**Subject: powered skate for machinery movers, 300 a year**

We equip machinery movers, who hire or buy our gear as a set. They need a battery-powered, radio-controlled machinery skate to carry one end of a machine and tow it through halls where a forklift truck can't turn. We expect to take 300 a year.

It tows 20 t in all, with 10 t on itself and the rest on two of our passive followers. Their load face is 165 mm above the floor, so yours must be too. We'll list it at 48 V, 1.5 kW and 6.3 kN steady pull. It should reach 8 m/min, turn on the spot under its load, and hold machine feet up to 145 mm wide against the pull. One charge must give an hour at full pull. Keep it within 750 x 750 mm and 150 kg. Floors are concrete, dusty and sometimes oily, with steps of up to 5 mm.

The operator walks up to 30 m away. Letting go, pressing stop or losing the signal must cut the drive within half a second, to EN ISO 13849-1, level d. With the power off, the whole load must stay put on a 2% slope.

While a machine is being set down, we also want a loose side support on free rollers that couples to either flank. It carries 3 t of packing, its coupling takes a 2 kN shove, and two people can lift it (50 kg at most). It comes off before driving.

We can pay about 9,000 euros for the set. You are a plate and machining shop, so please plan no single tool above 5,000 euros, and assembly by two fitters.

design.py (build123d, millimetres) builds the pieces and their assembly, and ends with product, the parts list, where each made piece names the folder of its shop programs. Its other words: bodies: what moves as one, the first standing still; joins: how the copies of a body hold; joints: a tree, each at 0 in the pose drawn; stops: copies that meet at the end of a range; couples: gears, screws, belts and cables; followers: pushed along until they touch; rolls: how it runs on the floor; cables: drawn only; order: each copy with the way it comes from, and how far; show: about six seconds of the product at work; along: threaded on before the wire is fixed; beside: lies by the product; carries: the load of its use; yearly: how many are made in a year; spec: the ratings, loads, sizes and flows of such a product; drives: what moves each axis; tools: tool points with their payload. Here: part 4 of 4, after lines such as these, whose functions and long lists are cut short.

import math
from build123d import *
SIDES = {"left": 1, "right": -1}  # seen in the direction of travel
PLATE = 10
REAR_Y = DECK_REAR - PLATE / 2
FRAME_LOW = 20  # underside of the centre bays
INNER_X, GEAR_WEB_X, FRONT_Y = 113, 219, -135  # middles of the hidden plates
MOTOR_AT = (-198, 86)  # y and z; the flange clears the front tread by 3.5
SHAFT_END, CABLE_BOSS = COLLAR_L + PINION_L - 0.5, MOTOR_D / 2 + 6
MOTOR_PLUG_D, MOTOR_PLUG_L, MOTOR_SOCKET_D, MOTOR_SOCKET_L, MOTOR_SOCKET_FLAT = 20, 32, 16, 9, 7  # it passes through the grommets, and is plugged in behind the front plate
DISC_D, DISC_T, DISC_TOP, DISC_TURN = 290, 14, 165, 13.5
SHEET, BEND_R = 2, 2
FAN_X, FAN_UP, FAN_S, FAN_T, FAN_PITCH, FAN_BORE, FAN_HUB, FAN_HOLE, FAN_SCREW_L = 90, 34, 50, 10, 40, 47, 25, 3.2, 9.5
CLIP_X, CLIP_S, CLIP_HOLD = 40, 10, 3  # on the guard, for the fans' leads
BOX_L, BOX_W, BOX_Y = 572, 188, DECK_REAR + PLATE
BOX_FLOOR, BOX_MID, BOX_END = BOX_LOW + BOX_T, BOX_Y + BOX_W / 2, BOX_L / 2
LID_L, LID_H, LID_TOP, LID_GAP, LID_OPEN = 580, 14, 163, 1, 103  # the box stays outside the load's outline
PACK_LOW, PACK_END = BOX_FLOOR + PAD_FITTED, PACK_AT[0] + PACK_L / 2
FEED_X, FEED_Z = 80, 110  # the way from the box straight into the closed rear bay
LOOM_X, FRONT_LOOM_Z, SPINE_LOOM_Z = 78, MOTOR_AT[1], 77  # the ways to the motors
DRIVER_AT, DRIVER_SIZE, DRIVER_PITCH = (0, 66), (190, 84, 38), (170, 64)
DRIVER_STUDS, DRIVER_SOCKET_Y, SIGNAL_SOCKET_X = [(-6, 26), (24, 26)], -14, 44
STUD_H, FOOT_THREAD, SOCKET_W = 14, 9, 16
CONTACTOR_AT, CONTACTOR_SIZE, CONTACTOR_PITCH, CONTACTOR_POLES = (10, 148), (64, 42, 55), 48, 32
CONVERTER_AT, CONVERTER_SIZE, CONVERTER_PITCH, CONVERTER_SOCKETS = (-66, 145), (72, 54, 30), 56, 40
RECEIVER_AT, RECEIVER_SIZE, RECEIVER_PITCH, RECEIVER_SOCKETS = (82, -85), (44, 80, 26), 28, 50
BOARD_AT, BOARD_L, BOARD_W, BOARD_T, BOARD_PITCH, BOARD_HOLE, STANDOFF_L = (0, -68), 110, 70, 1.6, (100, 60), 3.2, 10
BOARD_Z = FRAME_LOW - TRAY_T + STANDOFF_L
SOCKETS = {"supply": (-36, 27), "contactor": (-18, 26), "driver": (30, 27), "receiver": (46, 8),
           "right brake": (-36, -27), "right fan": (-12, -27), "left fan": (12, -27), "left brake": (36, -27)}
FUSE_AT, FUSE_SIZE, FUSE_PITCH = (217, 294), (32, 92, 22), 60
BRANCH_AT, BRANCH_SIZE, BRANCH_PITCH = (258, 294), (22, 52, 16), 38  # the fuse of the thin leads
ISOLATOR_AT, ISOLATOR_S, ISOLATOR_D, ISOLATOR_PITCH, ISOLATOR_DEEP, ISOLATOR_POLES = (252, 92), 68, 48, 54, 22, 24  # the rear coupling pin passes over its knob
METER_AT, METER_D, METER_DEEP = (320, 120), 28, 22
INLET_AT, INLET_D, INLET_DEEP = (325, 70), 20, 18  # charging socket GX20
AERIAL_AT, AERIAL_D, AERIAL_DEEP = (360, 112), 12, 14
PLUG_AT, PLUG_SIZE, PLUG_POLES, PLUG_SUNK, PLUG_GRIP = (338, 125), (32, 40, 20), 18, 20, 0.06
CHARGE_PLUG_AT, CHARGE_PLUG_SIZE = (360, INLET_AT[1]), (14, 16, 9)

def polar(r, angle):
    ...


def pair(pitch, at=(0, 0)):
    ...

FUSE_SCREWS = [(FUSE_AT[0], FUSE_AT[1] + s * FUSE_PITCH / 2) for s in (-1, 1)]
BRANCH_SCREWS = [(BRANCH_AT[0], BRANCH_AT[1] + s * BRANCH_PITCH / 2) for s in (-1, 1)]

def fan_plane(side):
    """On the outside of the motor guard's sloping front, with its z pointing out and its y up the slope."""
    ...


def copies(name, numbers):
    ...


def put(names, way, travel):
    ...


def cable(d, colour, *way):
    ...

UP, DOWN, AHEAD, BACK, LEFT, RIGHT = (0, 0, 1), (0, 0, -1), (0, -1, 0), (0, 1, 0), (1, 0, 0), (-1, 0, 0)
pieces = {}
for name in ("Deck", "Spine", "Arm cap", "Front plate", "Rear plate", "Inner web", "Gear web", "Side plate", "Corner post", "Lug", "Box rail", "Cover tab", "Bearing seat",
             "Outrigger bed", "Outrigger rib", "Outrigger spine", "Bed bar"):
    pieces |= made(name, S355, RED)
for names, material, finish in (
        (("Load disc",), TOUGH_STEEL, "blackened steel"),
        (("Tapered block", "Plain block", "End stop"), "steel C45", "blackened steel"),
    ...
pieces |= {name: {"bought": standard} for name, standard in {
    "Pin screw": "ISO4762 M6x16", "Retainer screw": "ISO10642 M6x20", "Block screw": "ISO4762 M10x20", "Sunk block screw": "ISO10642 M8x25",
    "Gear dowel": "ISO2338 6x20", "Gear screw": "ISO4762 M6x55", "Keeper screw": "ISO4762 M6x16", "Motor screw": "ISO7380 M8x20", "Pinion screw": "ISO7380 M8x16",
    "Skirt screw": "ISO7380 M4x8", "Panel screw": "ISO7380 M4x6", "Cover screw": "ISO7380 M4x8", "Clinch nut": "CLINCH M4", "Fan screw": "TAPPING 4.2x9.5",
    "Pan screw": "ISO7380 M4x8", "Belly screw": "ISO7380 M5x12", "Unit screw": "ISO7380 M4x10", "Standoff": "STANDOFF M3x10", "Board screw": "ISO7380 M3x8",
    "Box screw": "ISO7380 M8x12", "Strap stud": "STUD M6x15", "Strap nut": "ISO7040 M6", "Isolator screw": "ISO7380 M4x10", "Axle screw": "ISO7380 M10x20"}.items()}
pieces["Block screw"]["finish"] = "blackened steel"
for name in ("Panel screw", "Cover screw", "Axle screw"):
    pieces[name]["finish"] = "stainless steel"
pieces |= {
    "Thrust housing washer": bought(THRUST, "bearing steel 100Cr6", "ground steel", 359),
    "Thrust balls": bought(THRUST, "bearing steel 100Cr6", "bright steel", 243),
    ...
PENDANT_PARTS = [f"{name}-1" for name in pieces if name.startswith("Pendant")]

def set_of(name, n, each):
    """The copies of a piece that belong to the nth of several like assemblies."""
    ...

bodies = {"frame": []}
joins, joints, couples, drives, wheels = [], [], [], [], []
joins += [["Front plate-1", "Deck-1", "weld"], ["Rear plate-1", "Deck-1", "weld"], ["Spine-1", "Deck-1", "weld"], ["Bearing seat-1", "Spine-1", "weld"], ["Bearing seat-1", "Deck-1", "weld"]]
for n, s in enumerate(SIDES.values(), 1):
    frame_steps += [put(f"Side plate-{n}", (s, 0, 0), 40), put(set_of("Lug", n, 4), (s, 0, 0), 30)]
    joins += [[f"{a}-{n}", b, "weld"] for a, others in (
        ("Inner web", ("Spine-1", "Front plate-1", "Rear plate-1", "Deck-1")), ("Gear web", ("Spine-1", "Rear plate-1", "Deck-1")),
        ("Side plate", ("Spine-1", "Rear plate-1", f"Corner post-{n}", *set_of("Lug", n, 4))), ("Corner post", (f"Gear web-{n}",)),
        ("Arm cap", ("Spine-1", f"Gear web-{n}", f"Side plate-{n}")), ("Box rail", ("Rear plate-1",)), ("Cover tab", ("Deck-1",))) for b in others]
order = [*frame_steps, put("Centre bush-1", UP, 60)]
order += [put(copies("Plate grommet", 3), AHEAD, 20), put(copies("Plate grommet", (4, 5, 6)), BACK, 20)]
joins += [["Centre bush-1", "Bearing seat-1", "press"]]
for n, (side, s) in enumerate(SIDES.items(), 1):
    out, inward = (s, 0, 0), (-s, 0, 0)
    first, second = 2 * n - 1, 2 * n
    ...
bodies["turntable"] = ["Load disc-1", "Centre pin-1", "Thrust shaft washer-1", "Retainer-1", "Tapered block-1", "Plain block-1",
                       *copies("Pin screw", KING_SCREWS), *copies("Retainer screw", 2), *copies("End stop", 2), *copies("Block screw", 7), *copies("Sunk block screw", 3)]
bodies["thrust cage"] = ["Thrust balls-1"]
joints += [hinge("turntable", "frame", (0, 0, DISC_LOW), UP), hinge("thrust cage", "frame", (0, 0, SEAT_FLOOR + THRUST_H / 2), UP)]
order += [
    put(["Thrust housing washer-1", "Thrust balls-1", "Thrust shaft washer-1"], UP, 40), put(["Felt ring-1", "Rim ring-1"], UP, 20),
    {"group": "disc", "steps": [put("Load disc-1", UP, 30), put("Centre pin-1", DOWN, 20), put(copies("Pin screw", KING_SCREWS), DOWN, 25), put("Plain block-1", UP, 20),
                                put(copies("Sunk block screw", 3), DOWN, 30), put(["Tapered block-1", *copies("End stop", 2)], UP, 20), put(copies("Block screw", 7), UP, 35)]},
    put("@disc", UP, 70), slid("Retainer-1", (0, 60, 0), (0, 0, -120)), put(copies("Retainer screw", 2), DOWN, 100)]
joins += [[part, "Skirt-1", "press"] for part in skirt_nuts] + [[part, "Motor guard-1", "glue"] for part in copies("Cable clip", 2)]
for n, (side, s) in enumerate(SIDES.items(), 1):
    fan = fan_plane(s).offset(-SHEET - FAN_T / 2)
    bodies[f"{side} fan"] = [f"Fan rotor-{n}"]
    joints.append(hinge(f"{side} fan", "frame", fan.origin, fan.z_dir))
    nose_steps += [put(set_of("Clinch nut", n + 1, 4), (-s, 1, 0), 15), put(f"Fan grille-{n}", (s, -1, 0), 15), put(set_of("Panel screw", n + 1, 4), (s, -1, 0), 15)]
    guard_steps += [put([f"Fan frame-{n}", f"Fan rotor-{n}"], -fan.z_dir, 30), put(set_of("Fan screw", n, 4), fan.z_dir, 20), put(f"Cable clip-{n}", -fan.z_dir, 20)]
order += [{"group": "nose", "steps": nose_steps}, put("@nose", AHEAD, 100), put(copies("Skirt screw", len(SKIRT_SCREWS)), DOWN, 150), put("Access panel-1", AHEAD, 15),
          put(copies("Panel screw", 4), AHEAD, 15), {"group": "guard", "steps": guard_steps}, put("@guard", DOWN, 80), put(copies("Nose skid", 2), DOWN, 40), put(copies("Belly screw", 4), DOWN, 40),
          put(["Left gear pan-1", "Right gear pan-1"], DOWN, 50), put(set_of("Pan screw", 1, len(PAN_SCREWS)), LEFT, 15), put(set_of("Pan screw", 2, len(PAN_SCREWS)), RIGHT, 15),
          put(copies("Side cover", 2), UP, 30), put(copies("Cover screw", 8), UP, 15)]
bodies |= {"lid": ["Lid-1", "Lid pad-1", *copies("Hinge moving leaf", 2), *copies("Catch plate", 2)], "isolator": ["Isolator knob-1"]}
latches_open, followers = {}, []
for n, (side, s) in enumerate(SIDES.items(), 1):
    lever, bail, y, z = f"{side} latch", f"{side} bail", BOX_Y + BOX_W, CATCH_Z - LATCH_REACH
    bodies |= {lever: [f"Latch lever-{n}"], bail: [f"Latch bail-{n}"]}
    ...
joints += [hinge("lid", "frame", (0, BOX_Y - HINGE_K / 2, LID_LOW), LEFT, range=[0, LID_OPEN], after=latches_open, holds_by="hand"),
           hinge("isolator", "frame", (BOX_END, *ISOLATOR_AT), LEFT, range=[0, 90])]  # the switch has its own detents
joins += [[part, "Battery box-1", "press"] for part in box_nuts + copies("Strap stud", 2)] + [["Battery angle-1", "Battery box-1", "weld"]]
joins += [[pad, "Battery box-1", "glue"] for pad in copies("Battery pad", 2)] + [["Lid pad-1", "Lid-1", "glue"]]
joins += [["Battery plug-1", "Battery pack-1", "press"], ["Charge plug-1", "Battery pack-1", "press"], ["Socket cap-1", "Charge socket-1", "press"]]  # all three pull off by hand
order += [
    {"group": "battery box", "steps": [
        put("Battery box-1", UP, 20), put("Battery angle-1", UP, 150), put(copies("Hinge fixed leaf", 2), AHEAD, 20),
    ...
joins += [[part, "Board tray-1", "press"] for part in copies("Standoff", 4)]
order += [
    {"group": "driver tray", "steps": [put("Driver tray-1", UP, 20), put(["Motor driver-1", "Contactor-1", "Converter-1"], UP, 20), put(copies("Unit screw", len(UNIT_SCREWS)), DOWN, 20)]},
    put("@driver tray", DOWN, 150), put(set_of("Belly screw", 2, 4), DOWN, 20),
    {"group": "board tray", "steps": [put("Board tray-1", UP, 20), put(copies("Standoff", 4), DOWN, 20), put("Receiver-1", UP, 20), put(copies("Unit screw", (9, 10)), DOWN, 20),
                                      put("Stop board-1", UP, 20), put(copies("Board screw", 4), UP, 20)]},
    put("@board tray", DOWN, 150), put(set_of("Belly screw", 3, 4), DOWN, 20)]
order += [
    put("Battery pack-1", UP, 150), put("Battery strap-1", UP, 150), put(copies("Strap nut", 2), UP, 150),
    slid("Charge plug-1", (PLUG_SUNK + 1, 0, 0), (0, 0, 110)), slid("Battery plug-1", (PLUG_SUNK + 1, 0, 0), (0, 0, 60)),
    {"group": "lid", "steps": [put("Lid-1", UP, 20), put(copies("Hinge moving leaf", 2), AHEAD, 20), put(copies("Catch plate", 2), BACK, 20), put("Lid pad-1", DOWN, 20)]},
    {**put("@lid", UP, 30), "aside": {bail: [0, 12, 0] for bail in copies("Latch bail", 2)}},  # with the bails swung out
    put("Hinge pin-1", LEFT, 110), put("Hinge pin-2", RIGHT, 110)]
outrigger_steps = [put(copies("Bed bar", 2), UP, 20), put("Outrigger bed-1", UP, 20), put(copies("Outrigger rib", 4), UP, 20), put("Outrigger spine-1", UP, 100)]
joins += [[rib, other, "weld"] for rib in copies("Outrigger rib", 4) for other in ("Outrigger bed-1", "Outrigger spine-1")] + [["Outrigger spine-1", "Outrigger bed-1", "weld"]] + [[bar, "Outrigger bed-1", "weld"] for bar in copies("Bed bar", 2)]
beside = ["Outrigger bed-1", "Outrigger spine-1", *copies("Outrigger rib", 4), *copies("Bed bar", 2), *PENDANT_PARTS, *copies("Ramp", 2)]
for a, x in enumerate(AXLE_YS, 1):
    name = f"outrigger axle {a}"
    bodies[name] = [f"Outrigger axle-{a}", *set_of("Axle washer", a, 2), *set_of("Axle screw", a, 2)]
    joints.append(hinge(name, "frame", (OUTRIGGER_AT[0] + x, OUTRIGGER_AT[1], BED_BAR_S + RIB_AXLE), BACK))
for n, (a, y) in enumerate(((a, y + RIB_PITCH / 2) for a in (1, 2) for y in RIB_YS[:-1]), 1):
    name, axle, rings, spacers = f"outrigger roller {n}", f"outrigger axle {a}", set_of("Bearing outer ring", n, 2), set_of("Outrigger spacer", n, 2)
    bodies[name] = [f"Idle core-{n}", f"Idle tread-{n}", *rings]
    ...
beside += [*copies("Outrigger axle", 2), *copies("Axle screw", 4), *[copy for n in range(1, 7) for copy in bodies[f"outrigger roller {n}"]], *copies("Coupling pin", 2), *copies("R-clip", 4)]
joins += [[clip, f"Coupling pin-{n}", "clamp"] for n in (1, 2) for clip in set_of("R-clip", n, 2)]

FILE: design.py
order += [*outrigger_steps, put(copies("Outrigger axle", 2), AHEAD, 340), put(copies("Axle washer", (1, 3)), AHEAD, 10), put(copies("Axle washer", (2, 4)), BACK, 10),
          put(copies("Axle screw", (1, 3)), AHEAD, 25), put(copies("Axle screw", (2, 4)), BACK, 25),
          *[step for n in (1, 2) for step in ({"group": f"coupling {n}", "steps": [put(f"Coupling pin-{n}", UP, 20), put(set_of("R-clip", n, 2), RIGHT, 45)]}, put(f"@coupling {n}", UP, 50))],
          put(PENDANT_PARTS, UP, 100), put(copies("Ramp", 2), UP, 20)]

# Supply rails
#   48 V, 36 A rated and 72 A for seconds, of the pack's 60 and 120: pack, quick plug, 80 A fuse, isolator, contactor, motor driver, on 16 mm2; the minus goes straight to the driver.
#   48 V, 1.3 A: from the isolator through the 5 A branch fuse to the converter, on 1 mm2.
#   24 V, 2.3 A of the converter's 4: to the stop board, for the receiver and the fans, and through the receiver's stop relay for both brakes and the contactor's coil.
#   5 V, 0.05 A: from the stop board's regulator, for its controller.
#   54.6 V, 10 A: from the charge socket to the pack's protection board. The meter reads the pack behind the isolator.
# Loads and inputs
#   Each motor (18 A rated, 36 A peak): one 40 A channel of the driver, on 3 x 4 mm2. Its Hall sensors return on five thin cores of the same cable.
#   Each brake (24 V, 0.83 A): a low-side switch of the stop board, on 2 x 0.75 mm2 and a Micro-Fit plug.
#   Contactor: its coil (0.33 A) from a third switch, and its auxiliary contact back to the board, on 4 x 0.5 mm2 and a Mini-Fit plug. Its resistor precharges the driver.
#   Each fan (24 V, 0.08 A): a socket of the stop board, on 2 x 0.25 mm2; it runs while the isolator is on.
#   Aerial: coax to the receiver. Receiver: 24 V, ground, data and stop contact on 4 x 0.5 mm2; the stop board passes the sticks on to the driver.
# Stop
#   The red handset's button, or 0.3 s without signal, opens the receiver's stop relay, which takes the supply from contactor and brakes whatever the controller does.
#   The controller opens its three switches too, and won't start again while it reads a welded contactor or a shorted switch.
# Every lead to a tray has 150 of slack or more. Lugs and the plugs at driver and board are left out
plug_x, isolator_x = PACK_END + PLUG_SIZE[0], BOX_END - ISOLATOR_DEEP - STUD_H
plug_plus, plug_minus = ((plug_x, PLUG_AT[0] + s * PLUG_POLES / 2, PLUG_AT[1]) for s in (-1, 1))
fuse_out, fuse_in = ((x, y, BOX_FLOOR + FUSE_SIZE[2] + STUD_H) for x, y in FUSE_SCREWS)
branch_in, branch_out = ((x, y, BOX_FLOOR + BRANCH_SIZE[2] + 6) for x, y in BRANCH_SCREWS)
isolator_out, isolator_in = ((isolator_x, ISOLATOR_AT[0] + s * ISOLATOR_POLES / 2, ISOLATOR_AT[1]) for s in (-1, 1))
contactor_out, contactor_in = ((x, y, FRAME_LOW + CONTACTOR_SIZE[2] + STUD_H) for x, y in pair(CONTACTOR_POLES, CONTACTOR_AT))
driver_top = FRAME_LOW + DRIVER_SIZE[2]
driver_plus, driver_minus = ((DRIVER_AT[0] + x, DRIVER_AT[1] + y, driver_top + STUD_H) for x, y in DRIVER_STUDS)
converter_out, converter_in = ((x, y, FRAME_LOW + CONVERTER_SIZE[2] + 12) for x, y in pair(CONVERTER_SOCKETS, CONVERTER_AT))
receiver_out, receiver_in = ((RECEIVER_AT[0], RECEIVER_AT[1] + s * RECEIVER_SOCKETS / 2, FRAME_LOW + RECEIVER_SIZE[2] + 6) for s in (-1, 1))
socket = {name: (BOARD_AT[0] + x, BOARD_AT[1] + y, BOARD_Z + BOARD_T) for name, (x, y) in SOCKETS.items()}
ABREAST, BELOW = 7.5, -4.5  # place of the thin leads in a grommet, beside the motor cable
FEED_LANE = BOX_Y + 16  # between the box's front wall and the pack


def moved(point, x=0, y=0, z=0):
    return point[0] + x, point[1] + y, point[2] + z


def through_feed(wide, high, r):
    """Along the front of the pack, and round a bend of that radius into the rear bay."""
    x, y, z = FEED_X + wide, FEED_LANE - wide, FEED_Z + high
    return [((PACK_END, y, z), RIGHT), ((x + r, y, z), RIGHT), ((x, y - r, z), AHEAD), ((x, REAR_Y - PLATE, z), AHEAD)]


def through_plate(x, y, z, way):
    return [((x, y + s * way[1] * PLATE, z), way) for s in (-1, 1)]


def coiled(centre, r, start, sweep, z_from, z_to):
    """Slack, laid in quarter turns about an upright axis."""
    quarters, hand = abs(sweep) // 90, math.copysign(90, sweep)
    return [(moved((*centre, z_from), *polar(r, start + k * hand), (z_to - z_from) * k / quarters), (*polar(1, start + (k + 1) * hand), 0)) for k in range(quarters + 1)]


def into_board(name):
    return [(moved(socket[name], z=10), DOWN), (socket[name], DOWN)]


cables = [
    cable(8, "red", (plug_plus, LEFT), (moved(fuse_in, z=28), DOWN), (fuse_in, DOWN)),
    cable(8, "red", (fuse_out, UP), (isolator_in, LEFT)),
    cable(8, "red", (isolator_out, RIGHT), *through_feed(-2, -5, 26), *coiled((52, contactor_in[1] - 10), 26, 0, -540, 104, contactor_in[2] - 3), (moved(contactor_in, 0, -4, -3), BACK)),
    cable(8, "red", (contactor_out, UP), (moved(contactor_out, 0, -28, 28), AHEAD), (moved(driver_plus, z=17), DOWN), (driver_plus, DOWN)),
    cable(8, "black", (plug_minus, LEFT), (moved(plug_minus, 32, -32), AHEAD), (moved(plug_minus, 32, -85), AHEAD), *through_feed(-2, 5, 26),
          *coiled((48, driver_minus[1] + 30), 30, 0, -450, 130, 119), (moved(driver_minus, z=22), DOWN), (driver_minus, DOWN)),
    cable(2.5, "red", (moved(isolator_out, 6, 0, -4), DOWN), (moved(branch_in, 0, -16, 16), BACK), (branch_in, DOWN)),
    cable(2.5, "red", (branch_out, UP), (moved(branch_out, -18, -14, 14), AHEAD), (moved(branch_in, -18, -30, 14), AHEAD), *through_feed(ABREAST, -2, 10),
          *coiled((88, 132), 14, 0, -810, 80, 69), (moved(converter_in, 24, -27, 7), RIGHT), (moved(converter_in, 0, -15, 16), BACK), (moved(converter_in, y=-3), DOWN)),
    cable(2.5, "black", (moved(driver_minus, 0, 4, -8), BACK), (moved(driver_minus, -18, 19, -8), RIGHT), (moved(converter_in, 14, -14, 22), BACK), (moved(converter_in, y=3), DOWN)),
    cable(2, "red", ((BOX_END - METER_DEEP, METER_AT[0] - 4, METER_AT[1]), RIGHT), (moved(isolator_in, -8, 20, 26), AHEAD), (moved(isolator_out, 5, 0, 4), DOWN)),
    cable(2, "black", ((BOX_END - METER_DEEP, METER_AT[0] + 4, METER_AT[1]), RIGHT), (moved(plug_minus, 30, 8, 7), RIGHT), (moved(plug_minus, 0, 6, 6), RIGHT)),
    cable(6, "black", ((BOX_END - INLET_DEEP, *INLET_AT), RIGHT), (moved(fuse_in, 0, 26, 8), (-1, 0.5, 0)), ((PACK_END + CHARGE_PLUG_SIZE[0], *CHARGE_PLUG_AT), RIGHT)),
    cable(3, "black", ((BOX_END - AERIAL_DEEP, *AERIAL_AT), RIGHT), (moved(plug_plus, 56, 0, 14), AHEAD), (moved(isolator_in, -14, 0, 38), AHEAD), *through_feed(ABREAST, 2, 10),
          ((LOOM_X + 22, 120, FEED_Z), AHEAD), ((LOOM_X + 22, 55, SPINE_LOOM_Z + 8), (0, -1, -0.4)), *through_plate(LOOM_X + ABREAST, 0, SPINE_LOOM_Z + BELOW, AHEAD),
          *coiled((94, -34), 10, 180, 1080, 71, 61), (moved(receiver_in, 0, 11, 11), AHEAD), (receiver_in, DOWN)),
    cable(5, "grey", (receiver_out, UP), (moved(receiver_out, -16, 0, 16), RIGHT), (moved(socket["receiver"], 0, -22, 20), BACK), (socket["receiver"], DOWN)),
    cable(5, "black", (converter_out, UP), (moved(converter_out, -8, -26, 22), AHEAD), ((-LOOM_X - 22, 55, SPINE_LOOM_Z + 4), AHEAD),
          *through_plate(-LOOM_X - ABREAST, 0, SPINE_LOOM_Z + BELOW, AHEAD), *coiled((-62, -62), 26, 180, 540, 53, 45), (socket["supply"], DOWN)),
    cable(5, "black", ((CONTACTOR_AT[0] - 24, CONTACTOR_AT[1] - CONTACTOR_SIZE[1] / 2, driver_top + 4), AHEAD), (moved(driver_plus, -22, 0, -9), AHEAD),
          *through_plate(-LOOM_X + ABREAST, 0, SPINE_LOOM_Z + BELOW, AHEAD), *coiled((-52, -31), 16, 180, 810, 70, 58), *into_board("contactor")),
    cable(5, "grey", ((DRIVER_AT[0] + SIGNAL_SOCKET_X, DRIVER_AT[1] - SOCKET_W / 2, driver_top + 6), AHEAD), *through_plate(LOOM_X - ABREAST, 0, SPINE_LOOM_Z + BELOW, AHEAD),
          *coiled((52, -31), 16, 0, -810, 70, 58), *into_board("driver"))]
for side, s in SIDES.items():
    plug, rear, start = (s * LOOM_X, MOTOR_AT[0] + CABLE_BOSS + MOTOR_PLUG_L, MOTOR_AT[1]), SPINE_LOOM_Z - BELOW, 90 - 90 * s
    fan, clip = (tuple(fan_plane(s).from_local_coords((s * x, 0, -SHEET - CLIP_HOLD))) for x in (-FAN_S / 2, CLIP_X - FAN_X))
    cables += [
        cable(12, "orange", (moved(plug, z=3.5), BACK), *coiled((s * 45, -68), 36, start, s * 360, 93, 79),
              *through_plate(s * LOOM_X, 0, rear, BACK), ((s * LOOM_X, DRIVER_AT[1] + DRIVER_SOCKET_Y - SOCKET_W / 2, rear), BACK)),
        cable(5, "black", (moved(plug, z=-6.5), BACK), (moved(plug, -s * 2, 17, -14), (0, 1, -0.8)), *coiled((s * 52, -73), 20, start, s * 540, 65, 58), *into_board(f"{side} brake")),
        cable(3, "black", (fan, (-s, 0, 0)), (clip, (-s, 0, 0)), (moved(clip, s * (2 - CLIP_X), 30, 6), BACK),
              *through_plate(s * 2, FRONT_Y, FRONT_LOOM_Z, BACK), *coiled((s * 12, -66), 10, start + 180, -s * 900, 68, 58), *into_board(f"{side} fan"))]

product = {
    "name": "Battery-powered radio-controlled machinery skate, 20 t towed, 10 t on the disc",
    "yearly": 300,
    "pieces": pieces,
    "bodies": bodies,
    "joins": joins,
    "joints": joints,
    "stops": [{"joint": "lid", "at": 0, "between": ["Lid-1", "Battery box-1"]}, {"joint": "lid", "at": LID_OPEN, "between": ["Lid-1", "Deck-1"]}],
    "couples": couples,
    "followers": followers,
    "drives": drives,
    "rolls": {"along": list(AHEAD), "wheels": wheels},
    "tools": [{"on": "Load disc-1", "at": [0, 0, DISC_TOP], "payload_kg": 10000}],
    "carries": [{"on": ["Load disc-1"], "newtons": 98100}],
    "beside": beside,
    "cables": cables,
    "order": order,
    "show": [{"move": {"roll": -300}, "seconds": 1.8}, {"move": {"roll": 0, "turntable": 180}, "seconds": 1.8}, {"move": {"turntable": 360}, "seconds": 1},
             {"move": latches_open, "seconds": 0.5}, {"move": {"lid": LID_OPEN}, "seconds": 1}],
    "spec": {"grams": 133000, "volts": 48, "watts": 1500,
             "loads": [{"on": "Plain block-1", "newtons": 6300, "way": [*polar(1, DISC_TURN), 0]}, {"joint": "left drive", "newton_metres": rated}]},
}
